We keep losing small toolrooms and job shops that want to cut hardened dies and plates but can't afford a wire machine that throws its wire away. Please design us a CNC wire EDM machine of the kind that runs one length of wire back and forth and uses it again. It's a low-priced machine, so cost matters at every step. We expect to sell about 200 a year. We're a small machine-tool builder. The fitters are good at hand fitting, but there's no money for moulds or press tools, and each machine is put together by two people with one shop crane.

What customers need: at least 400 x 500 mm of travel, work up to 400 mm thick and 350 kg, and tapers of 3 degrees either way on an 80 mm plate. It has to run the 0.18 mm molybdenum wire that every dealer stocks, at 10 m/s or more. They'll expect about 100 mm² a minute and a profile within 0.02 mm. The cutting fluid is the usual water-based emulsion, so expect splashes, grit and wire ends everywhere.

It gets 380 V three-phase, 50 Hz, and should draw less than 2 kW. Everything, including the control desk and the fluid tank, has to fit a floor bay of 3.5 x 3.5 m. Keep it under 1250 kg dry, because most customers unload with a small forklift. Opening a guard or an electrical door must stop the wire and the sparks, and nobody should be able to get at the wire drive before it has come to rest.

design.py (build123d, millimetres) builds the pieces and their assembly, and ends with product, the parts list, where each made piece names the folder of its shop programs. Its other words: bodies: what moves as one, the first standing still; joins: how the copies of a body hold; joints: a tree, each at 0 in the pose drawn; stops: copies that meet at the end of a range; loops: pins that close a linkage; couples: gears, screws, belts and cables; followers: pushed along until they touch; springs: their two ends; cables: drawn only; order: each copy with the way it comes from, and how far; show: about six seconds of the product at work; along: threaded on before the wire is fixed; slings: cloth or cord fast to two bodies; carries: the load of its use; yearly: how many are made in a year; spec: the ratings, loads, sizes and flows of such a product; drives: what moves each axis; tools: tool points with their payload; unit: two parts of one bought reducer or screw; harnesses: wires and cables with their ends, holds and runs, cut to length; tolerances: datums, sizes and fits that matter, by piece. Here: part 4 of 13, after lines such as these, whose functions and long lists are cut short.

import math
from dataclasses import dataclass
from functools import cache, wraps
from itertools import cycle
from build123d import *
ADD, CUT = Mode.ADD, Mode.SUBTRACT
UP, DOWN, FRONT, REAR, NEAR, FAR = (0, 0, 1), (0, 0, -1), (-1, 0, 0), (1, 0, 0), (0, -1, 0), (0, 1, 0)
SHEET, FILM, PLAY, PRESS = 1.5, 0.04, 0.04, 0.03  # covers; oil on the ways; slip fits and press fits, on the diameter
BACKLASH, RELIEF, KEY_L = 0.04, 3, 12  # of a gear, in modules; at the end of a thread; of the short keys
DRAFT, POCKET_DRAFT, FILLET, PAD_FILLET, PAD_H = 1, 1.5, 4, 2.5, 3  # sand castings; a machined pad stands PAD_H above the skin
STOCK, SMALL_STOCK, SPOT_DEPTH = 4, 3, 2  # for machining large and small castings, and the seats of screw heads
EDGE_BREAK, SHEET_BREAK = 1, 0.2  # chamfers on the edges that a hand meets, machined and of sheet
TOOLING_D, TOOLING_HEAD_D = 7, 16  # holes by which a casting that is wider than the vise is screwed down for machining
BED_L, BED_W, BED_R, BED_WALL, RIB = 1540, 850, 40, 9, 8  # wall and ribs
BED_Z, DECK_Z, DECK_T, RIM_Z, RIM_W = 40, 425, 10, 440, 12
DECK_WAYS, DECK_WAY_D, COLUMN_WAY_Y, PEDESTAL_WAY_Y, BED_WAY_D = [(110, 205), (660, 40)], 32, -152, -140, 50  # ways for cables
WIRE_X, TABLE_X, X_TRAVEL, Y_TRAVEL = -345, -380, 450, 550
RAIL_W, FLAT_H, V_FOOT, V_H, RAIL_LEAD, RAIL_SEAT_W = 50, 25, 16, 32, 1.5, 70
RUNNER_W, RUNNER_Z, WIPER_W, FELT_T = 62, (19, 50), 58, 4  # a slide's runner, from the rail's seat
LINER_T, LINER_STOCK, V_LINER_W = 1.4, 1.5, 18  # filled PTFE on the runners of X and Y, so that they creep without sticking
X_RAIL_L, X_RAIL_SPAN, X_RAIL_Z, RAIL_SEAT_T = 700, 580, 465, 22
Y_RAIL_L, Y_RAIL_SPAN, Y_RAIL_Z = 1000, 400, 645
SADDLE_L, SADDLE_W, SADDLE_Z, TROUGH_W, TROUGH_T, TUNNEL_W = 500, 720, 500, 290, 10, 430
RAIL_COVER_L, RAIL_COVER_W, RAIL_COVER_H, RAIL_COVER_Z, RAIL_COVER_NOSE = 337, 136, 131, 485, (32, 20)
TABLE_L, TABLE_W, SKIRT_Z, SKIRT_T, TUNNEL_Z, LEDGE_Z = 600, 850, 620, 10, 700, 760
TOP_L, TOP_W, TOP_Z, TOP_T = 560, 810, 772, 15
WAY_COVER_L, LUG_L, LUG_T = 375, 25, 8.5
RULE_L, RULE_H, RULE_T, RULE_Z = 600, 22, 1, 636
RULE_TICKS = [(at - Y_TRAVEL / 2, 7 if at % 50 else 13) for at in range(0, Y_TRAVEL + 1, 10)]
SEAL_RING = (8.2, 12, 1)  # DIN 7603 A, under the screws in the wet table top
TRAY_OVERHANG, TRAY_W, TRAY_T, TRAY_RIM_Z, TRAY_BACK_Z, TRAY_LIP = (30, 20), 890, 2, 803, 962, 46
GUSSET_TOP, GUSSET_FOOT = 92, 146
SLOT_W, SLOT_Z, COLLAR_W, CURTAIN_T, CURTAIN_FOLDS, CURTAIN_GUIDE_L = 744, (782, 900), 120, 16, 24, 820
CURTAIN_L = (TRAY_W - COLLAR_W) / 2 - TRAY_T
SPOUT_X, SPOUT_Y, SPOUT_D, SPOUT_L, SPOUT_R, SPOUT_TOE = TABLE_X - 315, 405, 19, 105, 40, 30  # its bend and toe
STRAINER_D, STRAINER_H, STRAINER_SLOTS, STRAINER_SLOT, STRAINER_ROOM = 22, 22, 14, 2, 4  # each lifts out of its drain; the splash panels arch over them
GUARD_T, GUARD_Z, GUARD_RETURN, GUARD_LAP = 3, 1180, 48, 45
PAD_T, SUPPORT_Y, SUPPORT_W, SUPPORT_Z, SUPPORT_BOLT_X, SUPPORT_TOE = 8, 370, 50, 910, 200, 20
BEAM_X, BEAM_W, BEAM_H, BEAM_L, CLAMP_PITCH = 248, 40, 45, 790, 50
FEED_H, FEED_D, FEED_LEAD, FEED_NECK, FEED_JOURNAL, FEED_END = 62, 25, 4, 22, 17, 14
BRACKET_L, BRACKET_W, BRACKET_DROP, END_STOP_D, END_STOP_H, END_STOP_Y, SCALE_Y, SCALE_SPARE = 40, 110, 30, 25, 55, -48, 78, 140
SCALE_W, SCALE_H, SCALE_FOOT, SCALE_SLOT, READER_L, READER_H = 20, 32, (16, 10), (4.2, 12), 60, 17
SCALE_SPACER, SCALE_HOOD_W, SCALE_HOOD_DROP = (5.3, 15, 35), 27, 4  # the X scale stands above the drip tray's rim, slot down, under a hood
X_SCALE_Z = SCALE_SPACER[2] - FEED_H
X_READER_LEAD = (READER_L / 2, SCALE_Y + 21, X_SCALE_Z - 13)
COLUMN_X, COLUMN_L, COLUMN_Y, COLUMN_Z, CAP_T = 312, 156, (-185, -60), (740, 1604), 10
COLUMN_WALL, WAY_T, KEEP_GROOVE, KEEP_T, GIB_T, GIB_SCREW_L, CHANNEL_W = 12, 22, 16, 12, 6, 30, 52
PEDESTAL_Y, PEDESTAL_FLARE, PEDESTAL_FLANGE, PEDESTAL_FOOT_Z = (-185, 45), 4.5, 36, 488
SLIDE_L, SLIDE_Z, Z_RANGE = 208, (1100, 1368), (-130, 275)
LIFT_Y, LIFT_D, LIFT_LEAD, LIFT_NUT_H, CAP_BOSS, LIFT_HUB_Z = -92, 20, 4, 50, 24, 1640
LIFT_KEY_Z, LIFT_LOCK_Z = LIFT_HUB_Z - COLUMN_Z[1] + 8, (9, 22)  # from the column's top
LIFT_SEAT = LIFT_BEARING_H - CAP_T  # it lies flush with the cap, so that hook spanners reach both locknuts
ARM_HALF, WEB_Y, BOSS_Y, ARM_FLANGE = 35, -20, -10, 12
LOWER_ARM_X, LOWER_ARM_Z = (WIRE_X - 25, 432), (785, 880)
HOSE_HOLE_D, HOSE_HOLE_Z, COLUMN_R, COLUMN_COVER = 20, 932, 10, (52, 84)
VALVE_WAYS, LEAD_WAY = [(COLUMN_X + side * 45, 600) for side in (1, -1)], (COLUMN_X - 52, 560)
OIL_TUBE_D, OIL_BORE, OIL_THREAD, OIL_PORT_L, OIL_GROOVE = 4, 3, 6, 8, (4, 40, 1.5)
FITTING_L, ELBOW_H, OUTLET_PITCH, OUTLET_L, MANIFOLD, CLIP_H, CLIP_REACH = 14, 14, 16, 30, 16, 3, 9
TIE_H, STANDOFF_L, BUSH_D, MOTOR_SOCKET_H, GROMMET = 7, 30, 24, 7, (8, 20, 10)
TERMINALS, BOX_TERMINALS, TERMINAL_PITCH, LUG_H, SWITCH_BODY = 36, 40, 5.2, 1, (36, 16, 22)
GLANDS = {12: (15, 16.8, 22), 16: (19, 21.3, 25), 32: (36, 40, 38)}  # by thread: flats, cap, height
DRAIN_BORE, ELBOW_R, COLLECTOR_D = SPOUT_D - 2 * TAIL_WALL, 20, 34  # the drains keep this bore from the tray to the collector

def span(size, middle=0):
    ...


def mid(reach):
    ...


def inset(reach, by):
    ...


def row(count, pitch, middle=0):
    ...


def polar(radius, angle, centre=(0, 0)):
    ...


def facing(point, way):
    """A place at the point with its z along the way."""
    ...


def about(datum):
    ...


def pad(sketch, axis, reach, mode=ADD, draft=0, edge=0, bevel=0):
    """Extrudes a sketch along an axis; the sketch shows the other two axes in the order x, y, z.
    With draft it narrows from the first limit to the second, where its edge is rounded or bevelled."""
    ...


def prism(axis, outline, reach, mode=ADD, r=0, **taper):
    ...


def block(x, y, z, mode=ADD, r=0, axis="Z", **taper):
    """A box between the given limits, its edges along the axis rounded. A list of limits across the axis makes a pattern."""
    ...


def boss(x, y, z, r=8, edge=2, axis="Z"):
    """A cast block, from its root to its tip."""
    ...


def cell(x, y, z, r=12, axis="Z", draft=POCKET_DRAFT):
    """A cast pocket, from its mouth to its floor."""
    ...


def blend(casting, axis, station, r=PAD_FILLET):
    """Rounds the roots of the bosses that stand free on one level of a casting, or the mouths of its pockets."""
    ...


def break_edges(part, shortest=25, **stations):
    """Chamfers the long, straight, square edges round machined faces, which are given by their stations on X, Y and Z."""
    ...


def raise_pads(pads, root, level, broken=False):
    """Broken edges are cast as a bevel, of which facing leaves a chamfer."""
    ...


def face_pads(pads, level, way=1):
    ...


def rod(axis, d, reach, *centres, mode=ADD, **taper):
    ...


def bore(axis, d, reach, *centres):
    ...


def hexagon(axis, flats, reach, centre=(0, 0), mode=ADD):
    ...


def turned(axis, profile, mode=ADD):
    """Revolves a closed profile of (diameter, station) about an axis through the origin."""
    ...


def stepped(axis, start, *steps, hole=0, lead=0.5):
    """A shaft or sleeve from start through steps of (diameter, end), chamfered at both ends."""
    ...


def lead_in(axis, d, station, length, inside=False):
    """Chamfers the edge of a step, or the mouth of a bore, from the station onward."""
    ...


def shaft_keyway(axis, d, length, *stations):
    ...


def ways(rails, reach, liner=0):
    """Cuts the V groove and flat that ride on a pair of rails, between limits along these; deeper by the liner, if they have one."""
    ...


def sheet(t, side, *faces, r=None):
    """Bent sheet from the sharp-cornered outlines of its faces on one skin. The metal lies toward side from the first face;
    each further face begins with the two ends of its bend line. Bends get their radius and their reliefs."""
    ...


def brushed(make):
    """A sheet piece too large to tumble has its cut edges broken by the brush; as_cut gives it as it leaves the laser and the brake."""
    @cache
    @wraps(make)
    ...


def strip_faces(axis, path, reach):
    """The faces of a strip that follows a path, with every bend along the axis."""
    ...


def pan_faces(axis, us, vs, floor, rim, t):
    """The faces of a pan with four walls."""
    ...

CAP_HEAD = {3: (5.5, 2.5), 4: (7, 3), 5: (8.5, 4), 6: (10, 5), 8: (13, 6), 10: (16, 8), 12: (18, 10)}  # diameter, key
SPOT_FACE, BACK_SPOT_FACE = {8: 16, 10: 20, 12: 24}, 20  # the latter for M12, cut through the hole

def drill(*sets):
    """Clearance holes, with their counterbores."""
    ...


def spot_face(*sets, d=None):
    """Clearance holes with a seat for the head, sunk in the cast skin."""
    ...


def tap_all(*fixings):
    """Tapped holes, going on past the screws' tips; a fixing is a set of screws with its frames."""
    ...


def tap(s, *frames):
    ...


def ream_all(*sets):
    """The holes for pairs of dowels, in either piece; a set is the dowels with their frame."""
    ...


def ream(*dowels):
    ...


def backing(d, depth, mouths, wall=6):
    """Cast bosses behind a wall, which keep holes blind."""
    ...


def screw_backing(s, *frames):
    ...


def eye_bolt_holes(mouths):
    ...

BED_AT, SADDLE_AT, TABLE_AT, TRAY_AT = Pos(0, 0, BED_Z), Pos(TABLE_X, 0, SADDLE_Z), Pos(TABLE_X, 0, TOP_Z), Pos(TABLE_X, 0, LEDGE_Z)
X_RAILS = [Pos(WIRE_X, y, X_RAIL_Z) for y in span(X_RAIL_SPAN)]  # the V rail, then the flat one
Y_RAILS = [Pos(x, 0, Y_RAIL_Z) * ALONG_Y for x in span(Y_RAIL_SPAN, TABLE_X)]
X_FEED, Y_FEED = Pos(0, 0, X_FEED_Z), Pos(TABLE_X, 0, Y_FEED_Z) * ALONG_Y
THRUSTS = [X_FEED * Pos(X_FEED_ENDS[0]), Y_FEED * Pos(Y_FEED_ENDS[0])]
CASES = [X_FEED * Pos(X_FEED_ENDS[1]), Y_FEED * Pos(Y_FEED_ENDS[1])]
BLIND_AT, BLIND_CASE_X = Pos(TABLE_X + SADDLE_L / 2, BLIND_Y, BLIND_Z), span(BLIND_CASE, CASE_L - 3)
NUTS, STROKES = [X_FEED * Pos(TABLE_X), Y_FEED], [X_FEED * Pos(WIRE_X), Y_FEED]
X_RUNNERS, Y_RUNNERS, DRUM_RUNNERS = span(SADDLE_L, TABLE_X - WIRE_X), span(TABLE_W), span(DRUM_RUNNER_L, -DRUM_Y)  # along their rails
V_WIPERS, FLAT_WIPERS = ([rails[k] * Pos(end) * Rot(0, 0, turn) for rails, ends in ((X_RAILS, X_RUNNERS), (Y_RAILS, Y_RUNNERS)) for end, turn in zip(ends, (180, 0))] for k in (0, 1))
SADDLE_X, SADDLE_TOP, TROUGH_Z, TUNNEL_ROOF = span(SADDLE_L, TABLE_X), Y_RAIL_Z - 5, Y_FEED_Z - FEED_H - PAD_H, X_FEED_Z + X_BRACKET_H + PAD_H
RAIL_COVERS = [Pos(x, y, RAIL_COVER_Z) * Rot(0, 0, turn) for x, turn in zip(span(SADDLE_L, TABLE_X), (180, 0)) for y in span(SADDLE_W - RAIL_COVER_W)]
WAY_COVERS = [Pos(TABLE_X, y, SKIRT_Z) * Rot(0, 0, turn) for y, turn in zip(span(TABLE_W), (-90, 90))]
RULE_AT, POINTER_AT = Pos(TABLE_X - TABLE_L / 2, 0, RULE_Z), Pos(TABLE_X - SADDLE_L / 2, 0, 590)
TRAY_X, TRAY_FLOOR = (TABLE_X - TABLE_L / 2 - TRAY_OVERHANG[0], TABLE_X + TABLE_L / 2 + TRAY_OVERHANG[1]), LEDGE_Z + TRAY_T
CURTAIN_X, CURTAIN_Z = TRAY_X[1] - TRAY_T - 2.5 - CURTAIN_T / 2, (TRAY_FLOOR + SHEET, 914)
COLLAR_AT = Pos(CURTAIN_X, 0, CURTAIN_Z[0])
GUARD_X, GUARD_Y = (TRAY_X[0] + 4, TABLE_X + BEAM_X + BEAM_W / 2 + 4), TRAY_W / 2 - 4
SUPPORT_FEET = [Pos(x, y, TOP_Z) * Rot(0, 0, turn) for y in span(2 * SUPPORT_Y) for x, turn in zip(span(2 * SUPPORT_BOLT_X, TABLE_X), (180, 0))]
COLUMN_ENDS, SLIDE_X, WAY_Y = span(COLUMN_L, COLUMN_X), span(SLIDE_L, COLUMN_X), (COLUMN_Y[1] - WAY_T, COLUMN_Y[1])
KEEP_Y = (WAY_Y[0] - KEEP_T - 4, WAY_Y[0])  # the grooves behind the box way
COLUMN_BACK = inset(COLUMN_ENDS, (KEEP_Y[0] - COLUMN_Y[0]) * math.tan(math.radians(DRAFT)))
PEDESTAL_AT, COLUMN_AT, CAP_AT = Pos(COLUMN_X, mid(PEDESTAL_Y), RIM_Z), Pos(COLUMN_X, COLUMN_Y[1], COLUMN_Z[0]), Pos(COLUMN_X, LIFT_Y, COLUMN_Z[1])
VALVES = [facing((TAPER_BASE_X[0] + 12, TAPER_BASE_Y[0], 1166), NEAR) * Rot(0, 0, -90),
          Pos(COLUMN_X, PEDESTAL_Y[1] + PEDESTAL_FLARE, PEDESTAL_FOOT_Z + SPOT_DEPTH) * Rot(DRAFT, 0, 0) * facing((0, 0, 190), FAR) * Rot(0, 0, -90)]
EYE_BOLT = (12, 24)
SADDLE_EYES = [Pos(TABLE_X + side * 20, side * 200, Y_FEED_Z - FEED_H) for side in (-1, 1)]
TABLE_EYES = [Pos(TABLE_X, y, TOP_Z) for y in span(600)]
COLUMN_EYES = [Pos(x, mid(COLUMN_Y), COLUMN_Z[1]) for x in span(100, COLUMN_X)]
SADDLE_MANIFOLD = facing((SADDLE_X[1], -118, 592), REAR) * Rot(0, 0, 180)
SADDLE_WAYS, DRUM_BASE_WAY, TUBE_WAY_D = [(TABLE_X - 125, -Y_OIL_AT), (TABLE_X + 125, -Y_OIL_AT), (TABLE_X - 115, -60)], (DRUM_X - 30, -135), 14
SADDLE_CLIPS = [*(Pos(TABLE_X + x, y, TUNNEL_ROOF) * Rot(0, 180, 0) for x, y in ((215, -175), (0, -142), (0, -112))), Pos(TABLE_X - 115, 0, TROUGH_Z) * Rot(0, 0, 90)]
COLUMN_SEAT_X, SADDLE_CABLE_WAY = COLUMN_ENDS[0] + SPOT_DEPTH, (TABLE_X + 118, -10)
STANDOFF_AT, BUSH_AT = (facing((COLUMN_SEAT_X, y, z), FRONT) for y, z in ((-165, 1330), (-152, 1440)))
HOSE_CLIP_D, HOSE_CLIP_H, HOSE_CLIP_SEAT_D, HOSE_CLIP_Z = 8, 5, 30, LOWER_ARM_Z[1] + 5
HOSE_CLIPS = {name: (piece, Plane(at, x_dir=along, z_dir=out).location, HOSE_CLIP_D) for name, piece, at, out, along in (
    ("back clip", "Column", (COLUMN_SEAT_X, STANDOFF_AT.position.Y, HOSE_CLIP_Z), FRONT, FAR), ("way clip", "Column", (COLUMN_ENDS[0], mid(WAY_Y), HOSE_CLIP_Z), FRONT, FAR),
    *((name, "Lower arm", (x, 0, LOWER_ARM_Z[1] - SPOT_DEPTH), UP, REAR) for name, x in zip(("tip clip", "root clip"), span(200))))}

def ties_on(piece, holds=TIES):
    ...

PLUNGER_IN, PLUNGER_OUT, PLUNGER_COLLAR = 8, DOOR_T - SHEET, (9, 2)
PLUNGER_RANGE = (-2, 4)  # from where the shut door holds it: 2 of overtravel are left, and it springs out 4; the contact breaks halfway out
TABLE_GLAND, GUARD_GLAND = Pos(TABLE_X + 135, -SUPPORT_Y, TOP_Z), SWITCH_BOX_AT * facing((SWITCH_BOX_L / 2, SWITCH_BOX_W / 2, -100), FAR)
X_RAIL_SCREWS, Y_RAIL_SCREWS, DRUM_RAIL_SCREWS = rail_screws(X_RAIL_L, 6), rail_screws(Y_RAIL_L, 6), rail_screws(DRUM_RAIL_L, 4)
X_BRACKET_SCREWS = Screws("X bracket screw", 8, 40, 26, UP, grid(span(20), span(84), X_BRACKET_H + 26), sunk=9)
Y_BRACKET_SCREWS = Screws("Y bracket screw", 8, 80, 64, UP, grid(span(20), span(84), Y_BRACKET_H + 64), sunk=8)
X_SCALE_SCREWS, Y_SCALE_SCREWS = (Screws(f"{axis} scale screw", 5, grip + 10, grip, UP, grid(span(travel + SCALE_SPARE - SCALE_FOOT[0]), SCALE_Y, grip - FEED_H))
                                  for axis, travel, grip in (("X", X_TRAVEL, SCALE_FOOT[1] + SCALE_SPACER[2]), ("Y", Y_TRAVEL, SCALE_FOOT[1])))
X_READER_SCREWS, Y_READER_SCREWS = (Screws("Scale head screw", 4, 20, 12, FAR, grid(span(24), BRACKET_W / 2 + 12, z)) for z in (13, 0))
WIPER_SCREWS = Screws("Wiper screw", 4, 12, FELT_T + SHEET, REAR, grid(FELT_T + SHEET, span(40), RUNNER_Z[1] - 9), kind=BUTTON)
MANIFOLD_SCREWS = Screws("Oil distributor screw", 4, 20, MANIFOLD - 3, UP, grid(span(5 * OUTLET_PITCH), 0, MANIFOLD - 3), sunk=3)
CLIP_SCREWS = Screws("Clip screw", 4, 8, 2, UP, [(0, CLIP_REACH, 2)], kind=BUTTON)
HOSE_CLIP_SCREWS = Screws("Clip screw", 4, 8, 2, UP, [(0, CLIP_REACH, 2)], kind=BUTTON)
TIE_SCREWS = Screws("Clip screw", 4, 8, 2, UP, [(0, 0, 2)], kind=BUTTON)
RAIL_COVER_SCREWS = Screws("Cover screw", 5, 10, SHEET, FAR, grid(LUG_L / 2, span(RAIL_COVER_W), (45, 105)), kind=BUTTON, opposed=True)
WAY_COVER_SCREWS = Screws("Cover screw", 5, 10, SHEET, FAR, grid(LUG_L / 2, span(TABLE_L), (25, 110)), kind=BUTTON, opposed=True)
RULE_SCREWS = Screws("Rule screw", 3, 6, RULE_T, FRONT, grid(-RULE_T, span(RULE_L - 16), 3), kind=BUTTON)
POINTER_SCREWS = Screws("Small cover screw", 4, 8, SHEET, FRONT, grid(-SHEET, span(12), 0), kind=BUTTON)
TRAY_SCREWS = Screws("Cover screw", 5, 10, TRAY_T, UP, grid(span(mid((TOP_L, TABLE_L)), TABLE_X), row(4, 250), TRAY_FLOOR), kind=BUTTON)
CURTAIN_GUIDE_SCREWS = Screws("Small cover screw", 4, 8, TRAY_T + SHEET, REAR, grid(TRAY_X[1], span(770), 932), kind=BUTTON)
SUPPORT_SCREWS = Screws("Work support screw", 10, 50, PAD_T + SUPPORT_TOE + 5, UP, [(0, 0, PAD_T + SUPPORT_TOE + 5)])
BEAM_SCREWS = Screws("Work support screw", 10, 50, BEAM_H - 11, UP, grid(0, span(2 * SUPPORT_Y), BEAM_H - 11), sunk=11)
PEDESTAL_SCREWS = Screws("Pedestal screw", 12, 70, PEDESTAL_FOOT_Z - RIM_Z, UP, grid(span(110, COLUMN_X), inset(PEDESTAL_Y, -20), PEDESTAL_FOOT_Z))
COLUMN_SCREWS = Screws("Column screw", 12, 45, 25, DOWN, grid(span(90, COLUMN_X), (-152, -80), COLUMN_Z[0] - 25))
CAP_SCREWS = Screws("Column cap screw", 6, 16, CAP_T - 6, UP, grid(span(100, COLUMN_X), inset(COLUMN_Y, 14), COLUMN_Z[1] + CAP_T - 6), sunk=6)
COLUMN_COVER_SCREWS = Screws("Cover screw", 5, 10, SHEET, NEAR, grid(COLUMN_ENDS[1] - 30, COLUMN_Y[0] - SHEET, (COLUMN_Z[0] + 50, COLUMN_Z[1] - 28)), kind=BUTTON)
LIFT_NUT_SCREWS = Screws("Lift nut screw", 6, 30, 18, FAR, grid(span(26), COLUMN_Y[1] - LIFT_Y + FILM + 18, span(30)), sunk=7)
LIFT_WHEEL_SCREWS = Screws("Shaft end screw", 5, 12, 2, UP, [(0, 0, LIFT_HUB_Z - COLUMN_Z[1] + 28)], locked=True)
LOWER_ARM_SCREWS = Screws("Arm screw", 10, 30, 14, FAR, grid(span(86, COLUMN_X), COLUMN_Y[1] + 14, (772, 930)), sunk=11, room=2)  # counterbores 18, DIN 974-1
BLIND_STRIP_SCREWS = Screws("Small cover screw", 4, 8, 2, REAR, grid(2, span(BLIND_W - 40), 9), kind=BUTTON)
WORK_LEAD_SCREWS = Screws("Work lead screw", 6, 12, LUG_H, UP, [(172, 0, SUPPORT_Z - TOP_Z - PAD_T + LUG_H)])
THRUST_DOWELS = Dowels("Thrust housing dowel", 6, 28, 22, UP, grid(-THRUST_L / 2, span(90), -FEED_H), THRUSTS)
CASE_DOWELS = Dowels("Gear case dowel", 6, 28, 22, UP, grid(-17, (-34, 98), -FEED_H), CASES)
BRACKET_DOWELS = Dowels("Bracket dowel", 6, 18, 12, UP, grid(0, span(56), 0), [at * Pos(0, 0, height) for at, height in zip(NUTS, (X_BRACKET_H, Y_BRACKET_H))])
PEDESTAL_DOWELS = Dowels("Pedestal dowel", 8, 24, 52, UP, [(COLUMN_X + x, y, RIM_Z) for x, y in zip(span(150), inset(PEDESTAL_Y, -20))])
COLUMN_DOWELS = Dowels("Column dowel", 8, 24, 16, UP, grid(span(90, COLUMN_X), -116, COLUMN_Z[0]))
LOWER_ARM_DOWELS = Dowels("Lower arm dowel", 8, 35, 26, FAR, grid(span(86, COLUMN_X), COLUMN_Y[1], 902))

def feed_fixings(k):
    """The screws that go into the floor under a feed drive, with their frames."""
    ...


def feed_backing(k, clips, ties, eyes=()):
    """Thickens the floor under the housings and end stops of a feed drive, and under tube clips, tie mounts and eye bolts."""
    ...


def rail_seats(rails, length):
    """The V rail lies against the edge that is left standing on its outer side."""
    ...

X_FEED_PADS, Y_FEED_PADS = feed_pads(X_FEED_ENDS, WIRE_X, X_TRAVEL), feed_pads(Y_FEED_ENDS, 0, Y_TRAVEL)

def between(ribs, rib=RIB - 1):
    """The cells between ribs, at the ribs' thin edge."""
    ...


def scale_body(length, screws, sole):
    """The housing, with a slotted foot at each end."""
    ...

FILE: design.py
def make_x_scale():
    length, top = X_TRAVEL + SCALE_SPARE, X_SCALE_Z + SCALE_H
    hooded, across, hem = span(length - 2 * SCALE_FOOT[0]), span(SCALE_HOOD_W, SCALE_Y), X_SCALE_Z - SCALE_HOOD_DROP
    with BuildPart() as body:
        block(hooded, across, (hem, top + SHEET))
        block(hooded, inset(across, SHEET), (hem, top), CUT)
        scale_body(length, X_SCALE_SCREWS, X_SCALE_Z)
        block(span(length - 40), span(SCALE_SLOT[0], SCALE_Y), (X_SCALE_Z, X_SCALE_Z + SCALE_SLOT[1]), CUT)
    return body.part


def make_y_scale():
    """It lies under the table and its covers over the whole travel."""
    length, top = Y_TRAVEL + SCALE_SPARE, SCALE_H - FEED_H
    with BuildPart() as body:
        scale_body(length, Y_SCALE_SCREWS, -FEED_H)
        block(span(length - 40), span(SCALE_SLOT[0], SCALE_Y), (top - SCALE_SLOT[1], top), CUT)
    return body.part


def make_x_scale_head():
    """It hangs under the scale, on a bracket that reaches round the hood's hem."""
    seat, top, screws = BRACKET_W / 2, X_SCALE_Z - 1, X_READER_SCREWS.places[0][2]
    with BuildPart() as head:
        block(span(READER_L), span(SCALE_W, SCALE_Y), (top - READER_H, top))
        block(span(READER_L), (seat, X_READER_LEAD[1] + 5), span(10, X_READER_LEAD[2]))
        block(span(BRACKET_L), (seat, seat + 7), (top - READER_H, screws))
        block(span(BRACKET_L), (seat, seat + X_READER_SCREWS.grip), span(9, screws))
        block(span(40), span(4, SCALE_Y), (top, top + SCALE_SLOT[1] - 1))
        drill(X_READER_SCREWS)
    return head.part


def make_y_scale_head():
    seat, sole = BRACKET_W / 2, SCALE_H + 1 - FEED_H
    with BuildPart() as head:
        block(span(READER_L), (seat, SCALE_Y + SCALE_W / 2), (sole, sole + READER_H))
        block(span(BRACKET_L), (seat, seat + Y_READER_SCREWS.grip), (sole + READER_H, 8))
        block(span(40), span(4, SCALE_Y), (sole + 1 - SCALE_SLOT[1], sole))
        drill(Y_READER_SCREWS)
    return head.part


# ---------------------------------------------------------------- oiling and cable holds

def tube_nut(length):
    """The compression end of a fitting, along z from 0."""
    rod("Z", 8, (0, length))
    hexagon("Z", 10, (length - 7, length))
    bore("Z", OIL_BORE, (0, length))


@cache
def make_oil_fitting():
    with BuildPart() as fitting:
        stepped("Z", -5, (OIL_THREAD, 1))
        hexagon("Z", 10, (0, 4))
        tube_nut(FITTING_L)
        bore("Z", OIL_BORE, (-5, 0))
    return fitting.part


@cache
def make_oil_elbow():
    with BuildPart() as elbow:
        stepped("Z", -5, (OIL_THREAD, 1))
        block(span(10), span(10), (0, ELBOW_H + 5), r=1)
        with Locations(facing((0, 0, ELBOW_H), REAR)):
            tube_nut(FITTING_L)
        bore("Z", OIL_BORE - 0.5, (-5, ELBOW_H + 2))
    return elbow.part


@cache
def make_grease_nipple():
    with BuildPart() as nipple:
        turned("Z", [(0, -5), (OIL_THREAD - 1, -5), (OIL_THREAD, -4.5), (OIL_THREAD, 3), (4.5, 5), (4.5, 6.5), (6.5, 7.5), (6.5, 8.5), (4, 10.5), (0, 10.5)])
        hexagon("Z", 7, (0, 3))
    return nipple.part


def make_angle_nipple():
    """Its head looks up, so that the gun goes on above the carriage's dam."""
    with BuildPart() as nipple:
        stepped("Z", -5, (OIL_THREAD, 1), lead=0.5)
        block(span(9), span(9), (0, 12), r=1)
        with Locations(Pos(0, 0, 8)):
            stepped("Y", -13, (4, -11.5), (6.5, -9), (4.5, -7.5), (6, -4))
    return nipple.part


def manifold_port(k):
    """Where a tube enters a distributor: outlets 0 to 3 along one side, and at its two ends -1 and 4."""
    if k in (-1, 4):
        return facing((math.copysign(3 * OUTLET_PITCH + 7, k), 0, MANIFOLD / 2), FRONT if k < 0 else REAR)
    return facing((row(4, OUTLET_PITCH)[k], OUTLET_L, MANIFOLD / 2), FAR)

@cache
def make_oil_distributor():
    with BuildPart() as distributor:
        block(span(6 * OUTLET_PITCH - 4), span(MANIFOLD), (0, MANIFOLD), r=1)
        for k in range(-1, 5):
            length = 9 if k in (-1, 4) else OUTLET_L - MANIFOLD / 2
            with Locations(manifold_port(k) * Pos(0, 0, -length)):
                tube_nut(length)
        drill(MANIFOLD_SCREWS)
    return distributor.part


@cache
def make_oil_plug():
    with BuildPart() as plug:
        stepped("Z", -5, (OIL_BORE, 0), (8, 1.5), lead=0.3)
    return plug.part


@cache
def make_tube_clip(d, height):
    with BuildPart() as clip:
        block(span(10), (1, CLIP_REACH + 5), (0, CLIP_SCREWS.grip))
        rod("X", 2 * height - 0.2, span(10), (0, height))
        bore("X", d, span(10), (0, height))
        drill(CLIP_SCREWS)
    return clip.part


@cache
def make_tie_mount():
    with BuildPart() as mount:
        block(span(15), span(12), (0, TIE_H), r=2)
        block(span(5), span(12), (TIE_H - 3, TIE_H - 1.3), CUT)
        bore("Z", 8, (TIE_SCREWS.grip, TIE_H))
        drill(TIE_SCREWS)
    return mount.part


def make_standoff():
    with BuildPart() as standoff:
        stepped("Z", -7, (4, 1))
        hexagon("Z", 8, (0, STANDOFF_L))
        bore("Z", 4, (STANDOFF_L - 9, STANDOFF_L))
    return standoff.part


@cache
def make_cable_bush(d):
    with BuildPart() as bush:
        stepped("Z", -10, (d, 0), (d + 5, 3), hole=d - 4)
    return bush.part


@cache
def make_stick_on_mount():
    with BuildPart() as mount:
        block(span(28), span(28), (0, 2), r=2)
        block(span(12), span(12), (2, TIE_H), r=2)
        block(span(5), span(12), (TIE_H - 3, TIE_H - 1.3), CUT)
    return mount.part


@cache
def make_gland(size, cable):
    flats, cap, height = GLANDS[size]
    with BuildPart() as gland:
        turned("Z", [(0, -8), (size, -8), (size, 5.5), (cap, 5.5), (cap, height - 6), (cap - 6, height), (0, height)])
        hexagon("Z", flats, (0, 3.5))
        bore("Z", cable, (-8, height))
    return gland.part


@cache
def make_interlock():
    width, height, depth = SWITCH_BODY
    with BuildPart() as switch:
        block(span(width), span(height), (-SHEET - depth, -SHEET), r=2)
        rod("Z", 12, (-SHEET, 5))
        bore("Z", 7.1, (-PLUNGER_IN, 5))
        bore("Z", PLUNGER_COLLAR[0] + 0.2, (PLUNGER_RANGE[0] - PLUNGER_IN, PLUNGER_RANGE[1] + PLUNGER_COLLAR[1] - PLUNGER_IN))
    return switch.part


@cache
def make_interlock_plunger():
    with BuildPart() as plunger:
        stepped("Z", -PLUNGER_IN, (PLUNGER_COLLAR[0], PLUNGER_COLLAR[1] - PLUNGER_IN), (7, PLUNGER_OUT))
    return plunger.part


# ---------------------------------------------------------------- saddle and table

def cover_lugs(frames, width, heights):
    """Lugs that reach into the open end of a sheet cover."""
    with Locations(*frames):
        block((0, LUG_L), [span(LUG_T, at) for at in span(width - 2 * SHEET - LUG_T)], heights)


X_BRACKET_PAD = [(span(BRACKET_L + 8, TABLE_X), span(BRACKET_W + 8))]


@cache
def saddle_casting():
    x, y, tip, under = inset(SADDLE_X, -STOCK - 3), span(SADDLE_W + 4), Y_RAIL_L / 2 + 8, TROUGH_Z - TROUGH_T
    trough, webs, runners = span(TROUGH_W, TABLE_X), span(X_RAIL_SPAN), [X_RAIL_Z + z for z in RUNNER_Z]
    lugs = [span(LUG_T + 2 * STOCK + 2, at.position.Y + side) for at in RAIL_COVERS[:2] for side in span(RAIL_COVER_W - 2 * SHEET - LUG_T)]
    with BuildPart() as saddle:
        boss(inset(SADDLE_X, 6), span(2 * tip), (SADDLE_TOP, TUNNEL_ROOF), edge=0)
        for side in (-1, 1):
            prism("X", [(side * y[1], TUNNEL_ROOF), (side * tip, TUNNEL_ROOF), (side * tip, under - 2)], x, CUT)
        fillet(saddle.edges().filter_by_position(Axis.Z, TUNNEL_ROOF + 1, under), PAD_FILLET)
        boss(x, y, (SADDLE_TOP, SADDLE_Z), r=4, edge=0)
        boss(inset(x, -LUG_L), lugs, (SADDLE_TOP, SADDLE_Z + 10), r=4, edge=0)
        boss([span(RAIL_SEAT_W, at) for at in span(Y_RAIL_SPAN, TABLE_X)], span(Y_RAIL_L + 6), (SADDLE_TOP, Y_RAIL_Z + STOCK))
        blend(saddle, "Z", SADDLE_TOP)
        cell(trough, span(2 * tip + 60), (SADDLE_TOP, TROUGH_Z))
        with Locations(Y_FEED):
            raise_pads(Y_FEED_PADS, -FEED_H - PAD_H, -FEED_H)
        with Locations(*SADDLE_EYES):
            raise_pads([(span(32), span(32))], -PAD_H, 0)
        blend(saddle, "Z", TROUGH_Z)
        # Cored from below, with a tunnel over the X feed drive and a web over each runner
        cell(inset(x, -60), span(TUNNEL_W), (SADDLE_Z, TUNNEL_ROOF))
        bays = between((6 - tip, webs[0], *span(160), webs[1], tip - 6))
        cell(trough, bays, (SADDLE_Z, under), draft=DRAFT)
        for cells, wall in ((bays[1:-1], RIB), (bays[::4], 2 * RIB)):
            cell([(SADDLE_X[0] + wall, trough[0] - RIB + 1), (trough[1] + RIB - 1, SADDLE_X[1] - wall)], cells, (SADDLE_Z, Y_RAIL_Z - RAIL_SEAT_T), draft=DRAFT)
        boss(inset(SADDLE_X, -STOCK), [span(RUNNER_W, at) for at in webs], (runners[1], runners[0] - STOCK), r=3, edge=0)
        raise_pads(X_BRACKET_PAD, under, TUNNEL_ROOF - PAD_H)
        feed_backing(1, SADDLE_CLIPS[3:], ties_on("Saddle")[2:], SADDLE_EYES)
        with Locations(*ties_on("Saddle")[:2]):
            rod("Z", 22, (TUNNEL_ROOF - under, 0), draft=DRAFT)
        for clip, root in zip(SADDLE_CLIPS, (Y_RAIL_Z - 20, under, under)):
            with Locations(clip):
                rod("Z", 22, (TUNNEL_ROOF - root, 0), (0, CLIP_REACH - 3), draft=DRAFT)
    return saddle.part


SADDLE_CORNERS = [[(x, y), (x, y + math.copysign(8, y)), (x + 8 * inward, y + math.copysign(8, y))] for x, inward in zip(SADDLE_X, (1, -1)) for y in span(SADDLE_W)]  # chamfers


def make_saddle():
    with BuildPart() as saddle, about(SADDLE_AT):
        add(saddle_casting())
        block([span(100, x) for x in inset(SADDLE_X, -50)], span(Y_RAIL_L), (X_RAIL_Z, Y_RAIL_Z), CUT)
        cover_lugs(RAIL_COVERS, RAIL_COVER_W, (30, 120))
        ways(X_RAILS, X_RUNNERS, LINER_T)
        face_pads(X_BRACKET_PAD, TUNNEL_ROOF - PAD_H, -1)
        rail_seats(Y_RAILS, Y_RAIL_L)
        for corner in SADDLE_CORNERS:
            prism("Z", corner, (SADDLE_Z, SADDLE_TOP), CUT)
        with Locations(Y_FEED):
            face_pads(Y_FEED_PADS, -FEED_H)
        with Locations(*SADDLE_EYES):
            face_pads([(span(32), span(32))], 0)
        eye_bolt_holes(SADDLE_EYES)
        bore("Z", TUBE_WAY_D, (TROUGH_Z - TROUGH_T, TROUGH_Z), *SADDLE_WAYS)
        bore("Z", 24, (TROUGH_Z - TROUGH_T, TROUGH_Z), SADDLE_CABLE_WAY)  # for the cables of the Y axis
        with Locations(NUTS[0]):
            drill(X_BRACKET_SCREWS)
        tap_all(*feed_fixings(1), (Y_RAIL_SCREWS, *Y_RAILS), (RAIL_COVER_SCREWS, *RAIL_COVERS), (POINTER_SCREWS, POINTER_AT), (BLIND_STRIP_SCREWS, BLIND_AT), (WIPER_SCREWS, *V_WIPERS[:2], *FLAT_WIPERS[:2]),
                (MANIFOLD_SCREWS, SADDLE_MANIFOLD), (CLIP_SCREWS, *SADDLE_CLIPS), (TIE_SCREWS, *ties_on("Saddle")))
        ream_all((BRACKET_DOWELS, BRACKET_DOWELS.frames[0]), (THRUST_DOWELS, THRUSTS[1]), (CASE_DOWELS, CASES[1]))
    return saddle.part


def hood(width, top):
    """A cover along x, open below and at x = 0: the top follows the path down to the end, and both sides fold from its first face."""
    (_, height), (knee, _), gap = top[0], top[1], SHEET + 0.2
    sides = [[(0, y, height), (knee - 3, y, height), (knee - 3, y, height - 2 * SHEET), (knee + 5, y, height - 2 * SHEET), *((x, y, z) for x, z in top[2:]), (0, y, 0)] for y in span(width)]
    first, *rest = strip_faces("Y", top, span(width - 2 * gap))
    roof = [(0, -width / 2, height), (0, width / 2, height), (knee - 3, width / 2, height), (knee - 3, width / 2 - gap, height), *first[2:],
            (knee - 3, gap - width / 2, height), (knee - 3, -width / 2, height)]
    sheet(SHEET, DOWN, roof, *rest, *sides)


@brushed
def make_rail_cover():
    back, drop = RAIL_COVER_NOSE
    with BuildPart() as cover:
        hood(RAIL_COVER_W, [(0, RAIL_COVER_H), (RAIL_COVER_L - back, RAIL_COVER_H), (RAIL_COVER_L, RAIL_COVER_H - drop), (RAIL_COVER_L, 0)])
        drill(RAIL_COVER_SCREWS)
    return cover.part


def make_pointer():
    reach, top = (SADDLE_L - TABLE_L) / 2 - 5, RULE_Z - 594
    with BuildPart() as pointer:
        *faces, _ = strip_faces("Y", [(0, -8), (0, 16), (reach, 16), (reach, top)], span(24))
        sheet(SHEET, FRONT, *faces, [(reach, -12, 16), (reach, 12, 16), (reach, 12, 26), (reach, 1, top), (reach, -1, top), (reach, -12, 26)])
        drill(POINTER_SCREWS)
    return pointer.part


Y_BRACKET_PAD = [(span(BRACKET_W + 6, TABLE_X), span(BRACKET_L + 6))]


@cache
def table_casting():
    x, ledge, under = span(TABLE_L, TABLE_X), LEDGE_Z + STOCK, TOP_Z - TOP_T
    sides, ends, webs = inset(x, -STOCK - 2.5), span(TABLE_W + 2 * STOCK + 3), span(Y_RAIL_SPAN, TABLE_X)
    with BuildPart() as table:
        boss(sides, ends, (ledge, SKIRT_Z), r=4, edge=0)
        boss([span(22, at) for at in inset(sides, 12)], inset(ends, -LUG_L - 1), (ledge, SKIRT_Z + 4), r=4, edge=0)
        boss(span(TOP_L + 2 * STOCK, TABLE_X), span(TOP_W + 2 * STOCK), (ledge, TOP_Z + STOCK), r=14)
        cell(inset(x, SKIRT_T), span(2 * TABLE_W), (SKIRT_Z, TUNNEL_Z), draft=DRAFT)
        # Ribbed from below, with a web over each runner
        bays = between(row(6, (TOP_W - 16) / 5))
        cell(inset(webs, 6), bays, (TUNNEL_Z, under), draft=DRAFT)
        cell([(x[0] + 18, webs[0] - 6), (webs[1] + 6, x[1] - 18)], bays, (TUNNEL_Z, LEDGE_Z - 8), draft=DRAFT)
        boss([span(RUNNER_W, at) for at in webs], span(TABLE_W + 2 * STOCK), (TUNNEL_Z, Y_RAIL_Z + RUNNER_Z[0] - STOCK), r=3, edge=0)
        raise_pads(Y_BRACKET_PAD, under, TUNNEL_Z)
        screw_backing(SUPPORT_SCREWS, *SUPPORT_FEET)
        backing(*EYE_BOLT, TABLE_EYES)
        with Locations(*ties_on("Table")):
            rod("Z", 23, (TUNNEL_Z - under, 0), draft=DRAFT)
    return table.part


def make_table():
    with BuildPart() as table, about(TABLE_AT):
        add(table_casting())
        block(span(TABLE_L, TABLE_X), span(TABLE_W), (SKIRT_Z, TOP_Z), Mode.INTERSECT)
        with BuildSketch(mode=Mode.PRIVATE) as ledge, Locations((TABLE_X, 0)):
            Rectangle(TABLE_L, TABLE_W)
            RectangleRounded(TOP_L, TOP_W, 10, mode=CUT)
        pad(ledge.sketch_local, "Z", (LEDGE_Z, TOP_Z), CUT)
        cover_lugs(WAY_COVERS, TABLE_L, (8, 130))
        ways(Y_RAILS, Y_RUNNERS, LINER_T)
        face_pads(Y_BRACKET_PAD, TUNNEL_Z, -1)
        eye_bolt_holes(TABLE_EYES)
        with Locations(TABLE_GLAND):
            bore("Z", 16, (-TOP_T, 0))  # M16 x 1.5, for the gland of the pulse leads
        with Locations(NUTS[1]):
            drill(Y_BRACKET_SCREWS)
            with Locations(*Y_BRACKET_SCREWS.seats):
                bore("Z", CAP_HEAD[Y_BRACKET_SCREWS.d][0] + 1, (-SEAL_RING[2], 0))
        tap_all((WAY_COVER_SCREWS, *WAY_COVERS), (RULE_SCREWS, RULE_AT), (TRAY_SCREWS,), (SUPPORT_SCREWS, *SUPPORT_FEET), (WIPER_SCREWS, *V_WIPERS[2:], *FLAT_WIPERS[2:]),
                (TIE_SCREWS, *ties_on("Table")))
        ream_all((BRACKET_DOWELS, BRACKET_DOWELS.frames[1]))
    return table.part


@brushed
def make_way_cover():
    height = LEDGE_Z - SKIRT_Z - 1
    with BuildPart() as cover:
        hood(TABLE_L, [(0, height), (205, height), (WAY_COVER_L - 24, height - 15), (WAY_COVER_L, height - 40), (WAY_COVER_L, 0)])
        drill(WAY_COVER_SCREWS)
    return cover.part


def make_rule():
    with BuildPart() as rule:
        block((-RULE_T, 0), span(RULE_L), span(RULE_H), r=2, axis="X")
        chamfer(rule.edges().group_by(Axis.X)[0], SHEET_BREAK)
        for length in {length for _, length in RULE_TICKS}:
            with BuildSketch(mode=Mode.PRIVATE) as grooves, Locations(*((-RULE_T, at) for at, size in RULE_TICKS if size == length)):
                Rectangle(0.3, 0.3, rotation=45)  # the beam leaves a V
            pad(grooves.sketch, "Z", (-RULE_H / 2, length - RULE_H / 2), CUT)
        drill(RULE_SCREWS)
    return rule.part


@brushed
def make_tray():
    """The gutter round the table top, with the tall rear wall; its corners are welded."""
    (front, back), gap = TRAY_X, TRAY_T + 0.2
    floor, *_, front_wall = pan_faces("Z", TRAY_X, span(TRAY_W), LEDGE_Z, TRAY_RIM_Z, TRAY_T)
    side = [(front + gap, LEDGE_Z), (back - gap, LEDGE_Z), (back - gap, TRAY_BACK_Z), (back - GUSSET_TOP, TRAY_BACK_Z), (back - GUSSET_FOOT, TRAY_RIM_Z), (front + gap, TRAY_RIM_Z)]
    with BuildPart() as tray, about(TRAY_AT):
        sheet(TRAY_T, UP, floor, front_wall, *([(x, y, z) for x, z in side] for y in span(TRAY_W)),
              *strip_faces("Y", [(back, LEDGE_Z), (back, TRAY_BACK_Z), (back - TRAY_LIP, TRAY_BACK_Z)], span(TRAY_W - 2 * gap)))
        block(span(TOP_L + 1, TABLE_X), span(TOP_W + 1), (LEDGE_Z, TRAY_FLOOR), CUT, r=10)
        block((back - TRAY_T, back), span(SLOT_W), SLOT_Z, CUT, r=3, axis="X")
        bore("Z", DRAIN_BORE, (LEDGE_Z, TRAY_FLOOR), *((SPOUT_X, y) for y in span(2 * SPOUT_Y)))
        drill(TRAY_SCREWS, CURTAIN_GUIDE_SCREWS)
    return tray.part


@cache
def make_drain_spout():
    with BuildPart() as spout:
        with BuildLine(Plane.XZ) as path:
            FilletPolyline((0, 0), (0, -SPOUT_L), (SPOUT_R + SPOUT_TOE, -SPOUT_L), radius=SPOUT_R)
        with BuildSketch():
            Circle(SPOUT_D / 2)
            Circle(DRAIN_BORE / 2, mode=CUT)
        sweep(path=path.line)
    return spout.part


@cache
def make_drain_strainer():
    """A slotted thimble that keeps slugs and wire ends in the tray."""
    spigot, wall = DRAIN_BORE - 0.3, 0.5
    with BuildPart() as strainer:
        turned("Z", [(0, STRAINER_H), (STRAINER_D, STRAINER_H), (STRAINER_D, 0), (spigot, 0), (spigot, -10), (spigot - 2 * wall, -10), (spigot - 2 * wall, wall),
                     (STRAINER_D - 2 * wall, wall), (STRAINER_D - 2 * wall, STRAINER_H - wall), (0, STRAINER_H - wall)])
        with Locations((0, 0, STRAINER_H / 2)), PolarLocations(STRAINER_D / 2, STRAINER_SLOTS):
            Box(4 * wall, STRAINER_SLOT, STRAINER_H - 4 * wall, mode=CUT)
    return strainer.part


@cache
def make_guard_clip():
    with BuildPart() as clip:
        sheet(SHEET, UP, *strip_faces("X", [(16, 0), (0, 0), (0, 36)], span(40)))
    return clip.part


@brushed
def make_lower_curtain_guide():
    lip = -CURTAIN_T / 2 - 2 - SHEET
    with BuildPart() as guide:
        sheet(SHEET, UP, *strip_faces("Y", [(CURTAIN_T / 2, -SHEET), (lip, -SHEET), (lip, 13)], span(CURTAIN_GUIDE_L)))
    return guide.part


@brushed
def make_upper_curtain_guide():
    wall, lip, top = TRAY_X[1] - TRAY_T, CURTAIN_X - CURTAIN_T / 2 - 2, CURTAIN_Z[1] + 0.3
    with BuildPart() as guide, about(COLLAR_AT):
        sheet(SHEET, FRONT, *strip_faces("Y", [(wall, top + 28), (wall, top), (lip, top), (lip, top - 13)], span(CURTAIN_GUIDE_L)))
        drill(CURTAIN_GUIDE_SCREWS)
    return guide.part


def make_arm_collar():
    with BuildPart() as collar, about(COLLAR_AT):
        block(span(CURTAIN_T, CURTAIN_X), span(COLLAR_W), CURTAIN_Z)
        block(span(CURTAIN_T + 3.6, CURTAIN_X), span(COLLAR_W), inset(CURTAIN_Z, 2))
        block(span(2 * CURTAIN_T, CURTAIN_X), span(2 * ARM_HALF + 0.6), (LOWER_ARM_Z[0] - 5, LOWER_ARM_Z[1] + 12), CUT, r=4, axis="X")
    return collar.part


@cache
def make_curtain():
    """Pleated coated fabric, along y from the collar."""
    folds = [((-1) ** k * (CURTAIN_T / 2 - 1), CURTAIN_L * k / (2 * CURTAIN_FOLDS)) for k in range(2 * CURTAIN_FOLDS + 1)]
    heights = (0.6, CURTAIN_Z[1] - CURTAIN_Z[0])
    with BuildPart() as curtain:
        prism("Z", [*((x - 0.6, y) for x, y in folds), *((x + 0.6, y) for x, y in reversed(folds))], heights)
        block(span(CURTAIN_T), [(0, 1), (CURTAIN_L - 1, CURTAIN_L)], heights)  # end leaves, bonded to the collar and the tray
    return curtain.part


def splash_panel(side, front):
    """One half of the splash guard, bent hot: the return at the rear, the side, and the front that laps over the other half."""
    y, back = side * GUARD_Y, GUARD_X[1]
    with BuildPart() as panel, about(TRAY_AT):
        sheet(GUARD_T, REAR, *strip_faces("Z", [(front, -side * GUARD_LAP), (front, y), (back, y), (back, y - side * GUARD_RETURN)], (TRAY_FLOOR, GUARD_Z)))
        block((back - GUARD_T, back), span(TOP_W + 6), (TRAY_FLOOR, TOP_Z + 2), CUT)
        block((front, front + GUARD_T), span(STRAINER_D + 2 * STRAINER_ROOM, side * SPOUT_Y), span(2 * (STRAINER_H + STRAINER_ROOM), TRAY_FLOOR), CUT, r=STRAINER_ROOM, axis="X")
    return panel.part


def make_right_splash_panel():
    return splash_panel(-1, GUARD_X[0])


def make_left_splash_panel():
    return splash_panel(1, GUARD_X[0] + GUARD_T + 0.3)


@cache
def make_insulating_pad():
    with BuildPart() as insulator:
        block((-20, BEAM_X + BEAM_W / 2 - SUPPORT_BOLT_X), span(SUPPORT_W + 6), (0, PAD_T), r=3)
        bore("Z", 11, (0, PAD_T))
    return insulator.part


@cache
def make_insulating_bush():
    with BuildPart() as bush:
        stepped("Z", -16, (13.8, 0), (24, 3), hole=10.2)
    return bush.part


SUPPORT_H, SUPPORT_L = SUPPORT_Z - TOP_Z - PAD_T, 2 * BEAM_X + BEAM_W


@cache
def work_support_casting():
    half, toe, leg, span_z = SUPPORT_L / 2, SUPPORT_BOLT_X - 20, SUPPORT_BOLT_X + 25, SUPPORT_H - 45
    side = [(leg, span_z), (leg, SUPPORT_TOE + SPOT_DEPTH), (toe, SUPPORT_TOE + SPOT_DEPTH), (toe, -STOCK), (half, -STOCK), (half, SUPPORT_H + STOCK)]
    with BuildPart() as support:
        for face in span(SUPPORT_W):
            prism("Y", [*side, *((-x, z) for x, z in reversed(side))], (0, face), r=5, draft=DRAFT, edge=2)
    return support.part


@cache
def make_work_support():
    bolts = [(x, 0) for x in span(2 * SUPPORT_BOLT_X)]
    with BuildPart() as support:
        add(work_support_casting())
        block(span(2 * SUPPORT_L), span(2 * SUPPORT_W), (0, SUPPORT_H), Mode.INTERSECT)
        bore("Z", 14, (0, SUPPORT_TOE), *bolts)
        bore("Z", 26, (SUPPORT_TOE, SUPPORT_H), *bolts)  # the bush's seat, and the way in for the screw and its key
        bore("Z", 10, (SUPPORT_H - 21, SUPPORT_H), *((x, 0) for x in (*span(2 * BEAM_X), *row(5, 75))))  # the beams can be set closer
        tap(WORK_LEAD_SCREWS)
    return support.part


@cache
def make_work_beam():
    with BuildPart() as beam:
        block(span(BEAM_W), span(BEAM_L), (0, BEAM_H))
        break_edges(beam.part, X=span(BEAM_W), Y=span(BEAM_L))
        bore("Z", 8, (BEAM_H - 16, BEAM_H), *((0, y) for y in row(13, CLAMP_PITCH)))  # M8 clamp holes
        drill(BEAM_SCREWS)
    return beam.part


# ---------------------------------------------------------------- column, arms and wire path

PEDESTAL_TOOLING = [(2 * COLUMN_X - x, y, z) for x, y, z in PEDESTAL_DOWELS.places]


@cache
def pedestal_casting():
    flange, foot, sole = inset(PEDESTAL_Y, -PEDESTAL_FLANGE), PEDESTAL_FOOT_Z + SPOT_DEPTH, RIM_Z - STOCK
    with BuildPart() as pedestal:
        boss(span(76, COLUMN_X), inset(flange, 4), (foot, foot + 70), r=0, edge=0)
        prism("X", [(flange[0] + 5, foot), (flange[1] - 5, foot), (PEDESTAL_Y[1], foot + 70), (PEDESTAL_Y[0], foot + 70)], COLUMN_ENDS, Mode.INTERSECT)  # gussets
        boss(inset(COLUMN_ENDS, -PEDESTAL_FLARE), inset(PEDESTAL_Y, -PEDESTAL_FLARE), (foot, COLUMN_Z[0] + STOCK), r=14, edge=7)
        boss(inset(COLUMN_ENDS, -9), flange, (sole, foot))
        cell(inset(COLUMN_ENDS, COLUMN_WALL - 5), inset(PEDESTAL_Y, COLUMN_WALL - 5), (sole, COLUMN_Z[0] - COLUMN_SCREWS.grip - SPOT_DEPTH), draft=DRAFT)
    return pedestal.part


def make_pedestal():
    flange, top = inset(PEDESTAL_Y, -PEDESTAL_FLANGE), COLUMN_Z[0]
    with BuildPart() as pedestal, about(PEDESTAL_AT):
        add(pedestal_casting())
        block(SLIDE_X, flange, (RIM_Z, top), Mode.INTERSECT)
        bore("Z", 30, (top - 30, top), (COLUMN_X, COLUMN_WAY_Y))
        bore("Y", 20, (mid(PEDESTAL_Y), flange[1]), *VALVE_WAYS, LEAD_WAY)  # for the lower valve's hoses and the lower contact's lead
        with Locations(VALVES[1]):
            bore("Z", 8, (-COLUMN_WALL - STOCK, STOCK))
        spot_face(PEDESTAL_SCREWS, COLUMN_SCREWS, d=BACK_SPOT_FACE)
        ream(PEDESTAL_DOWELS)
        bore("Z", TOOLING_D, (RIM_Z, PEDESTAL_FOOT_Z + STOCK), *(at[:2] for at in PEDESTAL_TOOLING))
        bore("Z", COLUMN_DOWELS.d, (top - 2 * COLUMN_SCREWS.grip, top), *(at[:2] for at in COLUMN_DOWELS.places))
    return pedestal.part


COLUMN_WINDOWS = [span(170, z) for z in row(3, 260, mid(COLUMN_Z))]  # for the core's prints


@cache
def column_casting():
    (bottom, top), ends, floor = COLUMN_Z, inset(COLUMN_Z, -STOCK - 1.5), LIFT_Y - 28
    (left, right), (near, far), back = inset(COLUMN_ENDS, COLUMN_WALL), span(CHANNEL_W + 20, COLUMN_X), COLUMN_Y[0] + COLUMN_WALL
    with BuildPart() as column:
        boss(inset(COLUMN_ENDS, -STOCK), (KEEP_Y[0], COLUMN_Y[0] - STOCK), ends, r=0, edge=0, axis="Y")
        prism("Z", [*((x, COLUMN_Y[0]) for x in COLUMN_BACK), polar(COLUMN_L, 90 - DRAFT, (COLUMN_BACK[1], COLUMN_Y[0])), polar(COLUMN_L, 90 + DRAFT, (COLUMN_BACK[0], COLUMN_Y[0]))],
              ends, Mode.INTERSECT, r=COLUMN_R)
        boss(inset(COLUMN_ENDS, -STOCK - 1), (KEEP_Y[0], COLUMN_Y[1] + STOCK), ends, r=0, edge=0, axis="Y")
        cell(span(CHANNEL_W, COLUMN_X), (COLUMN_Y[1] + STOCK, floor), (bottom + 30, top + 30), axis="Y", draft=DRAFT)  # for the lift screw
        prism("Z", [(left, back), (right, back), (right, KEEP_Y[0] - 10), (far, KEEP_Y[0] - 10), (far, floor - 10), (near, floor - 10), (near, KEEP_Y[0] - 10), (left, KEEP_Y[0] - 10)],
              inset(COLUMN_Z, 30), CUT, r=6)  # core
        block((right - 10, COLUMN_ENDS[1]), span(26, COLUMN_WAY_Y), COLUMN_WINDOWS, CUT, r=8, axis="X")
    return column.part

def make_column():
    with BuildPart() as column, about(COLUMN_AT):
        add(column_casting())
        block(SLIDE_X, COLUMN_Y, COLUMN_Z, Mode.INTERSECT)
        block([span(2 * KEEP_GROOVE, x) for x in COLUMN_ENDS], KEEP_Y, COLUMN_Z, CUT)
        block([span(20, x) for x in inset(COLUMN_ENDS, -10)], WAY_Y, COLUMN_Z, CUT)
        break_edges(COLUMN_AT * column.part, shortest=18, X=COLUMN_ENDS, Y=(KEEP_Y[0], COLUMN_Y[1]), Z=COLUMN_Z[1:])
        bore("Z", 30, COLUMN_Z, (COLUMN_X, COLUMN_WAY_Y))
        bore("Y", HOSE_HOLE_D, (COLUMN_Y[0], COLUMN_Y[0] + COLUMN_WALL), (COLUMN_X, HOSE_HOLE_Z))
        rod("Y", HOSE_HOLE_D + 2 * EDGE_BREAK, (COLUMN_Y[0], COLUMN_Y[0] + EDGE_BREAK), (COLUMN_X, HOSE_HOLE_Z), mode=CUT, draft=45)
        with Locations(BUSH_AT):  # the cables to the taper head leave here
            bore("Z", BUSH_D, (-COLUMN_WALL, 0))
            bore("Z", BUSH_D + 6, (0, SPOT_DEPTH))
        with Locations(STANDOFF_AT):
            bore("Z", 4, (-COLUMN_WALL, 0))
            bore("Z", 14, (0, SPOT_DEPTH))
        with Locations(HOSE_CLIPS["back clip"][1]):
            bore("Z", HOSE_CLIP_SEAT_D, (0, SPOT_DEPTH))
        eye_bolt_holes(COLUMN_EYES)
        tap_all((COLUMN_SCREWS,), (CAP_SCREWS,), (LOWER_ARM_SCREWS,), (COLUMN_COVER_SCREWS,), (HOSE_CLIP_SCREWS, *ties_on("Column", HOSE_CLIPS)))
        ream(COLUMN_DOWELS, LOWER_ARM_DOWELS)
    return column.part


@brushed
def make_column_cover():
    x, y = COLUMN_BACK[1], COLUMN_Y[0]
    with BuildPart() as cover, about(COLUMN_AT):
        sheet(SHEET, NEAR, *strip_faces("Z", [(x - COLUMN_COVER[0], y), (x, y), polar(COLUMN_COVER[1], 90 - DRAFT, (x, y))], COLUMN_Z), r=COLUMN_R)
        drill(COLUMN_COVER_SCREWS)
    return cover.part


@cache
def column_cap_casting():
    """Its origin lies on the lift screw's axis, in the column's top face."""
    back, step, front, half = COLUMN_Y[0] - LIFT_Y, KEEP_Y[0] - LIFT_Y, COLUMN_Y[1] - 1 - LIFT_Y, COLUMN_L / 2
    side = [(COLUMN_BACK[1] - COLUMN_X, back), (half, step), (half - KEEP_GROOVE, step), (half - KEEP_GROOVE, front)]
    with BuildPart() as cap:
        prism("Z", [*side, *((-x, y) for x, y in reversed(side))], (-SMALL_STOCK, CAP_T + SMALL_STOCK), r=7, draft=DRAFT)
        rod("Z", 51, (-SMALL_STOCK, -CAP_BOSS - SMALL_STOCK), draft=DRAFT)
        blend(cap, "Z", -SMALL_STOCK)
    return cap.part


def make_column_cap():
    with BuildPart() as cap:
        add(column_cap_casting())
        block(span(SLIDE_L), span(SLIDE_L), (0, CAP_T), Mode.INTERSECT)
        rod("Z", 44, (-CAP_BOSS, 0))
        bore("Z", 15, (-CAP_BOSS, CAP_T))
        bore("Z", 28, (-LIFT_SEAT, CAP_T))  # housing seat 51102
        with about(CAP_AT):
            drill(CAP_SCREWS)
    return cap.part


def make_lift_screw():
    """Its origin lies in the column's top face."""
    hub, foot = LIFT_HUB_Z - COLUMN_Z[1], Z_RANGE[0] - Z_RANGE[1] - CAP_BOSS - LIFT_NUT_H - 10
    with BuildPart() as screw:
        stepped("Z", foot, (LIFT_D, -CAP_BOSS - 0.5), (15 - PLAY, LIFT_LOCK_Z[0]), (15, LIFT_LOCK_Z[1]), (13.6, hub), (12, hub + 25.5))
        lead_in("Z", 15, LIFT_LOCK_Z[1], -0.7)
        shaft_keyway("Z", 12, KEY_L, LIFT_KEY_Z)
        tap(LIFT_WHEEL_SCREWS)
    return screw.part


def make_lift_nut():
    with BuildPart() as nut:
        block(span(40), (-18, COLUMN_Y[1] - LIFT_Y + FILM), span(LIFT_NUT_H))
        bore("Z", LIFT_D, span(LIFT_NUT_H))  # Tr20 x 4
        bore("Y", OIL_BORE, (0, COLUMN_Y[1] - LIFT_Y + FILM))
        tap(LIFT_NUT_SCREWS)
    return nut.part
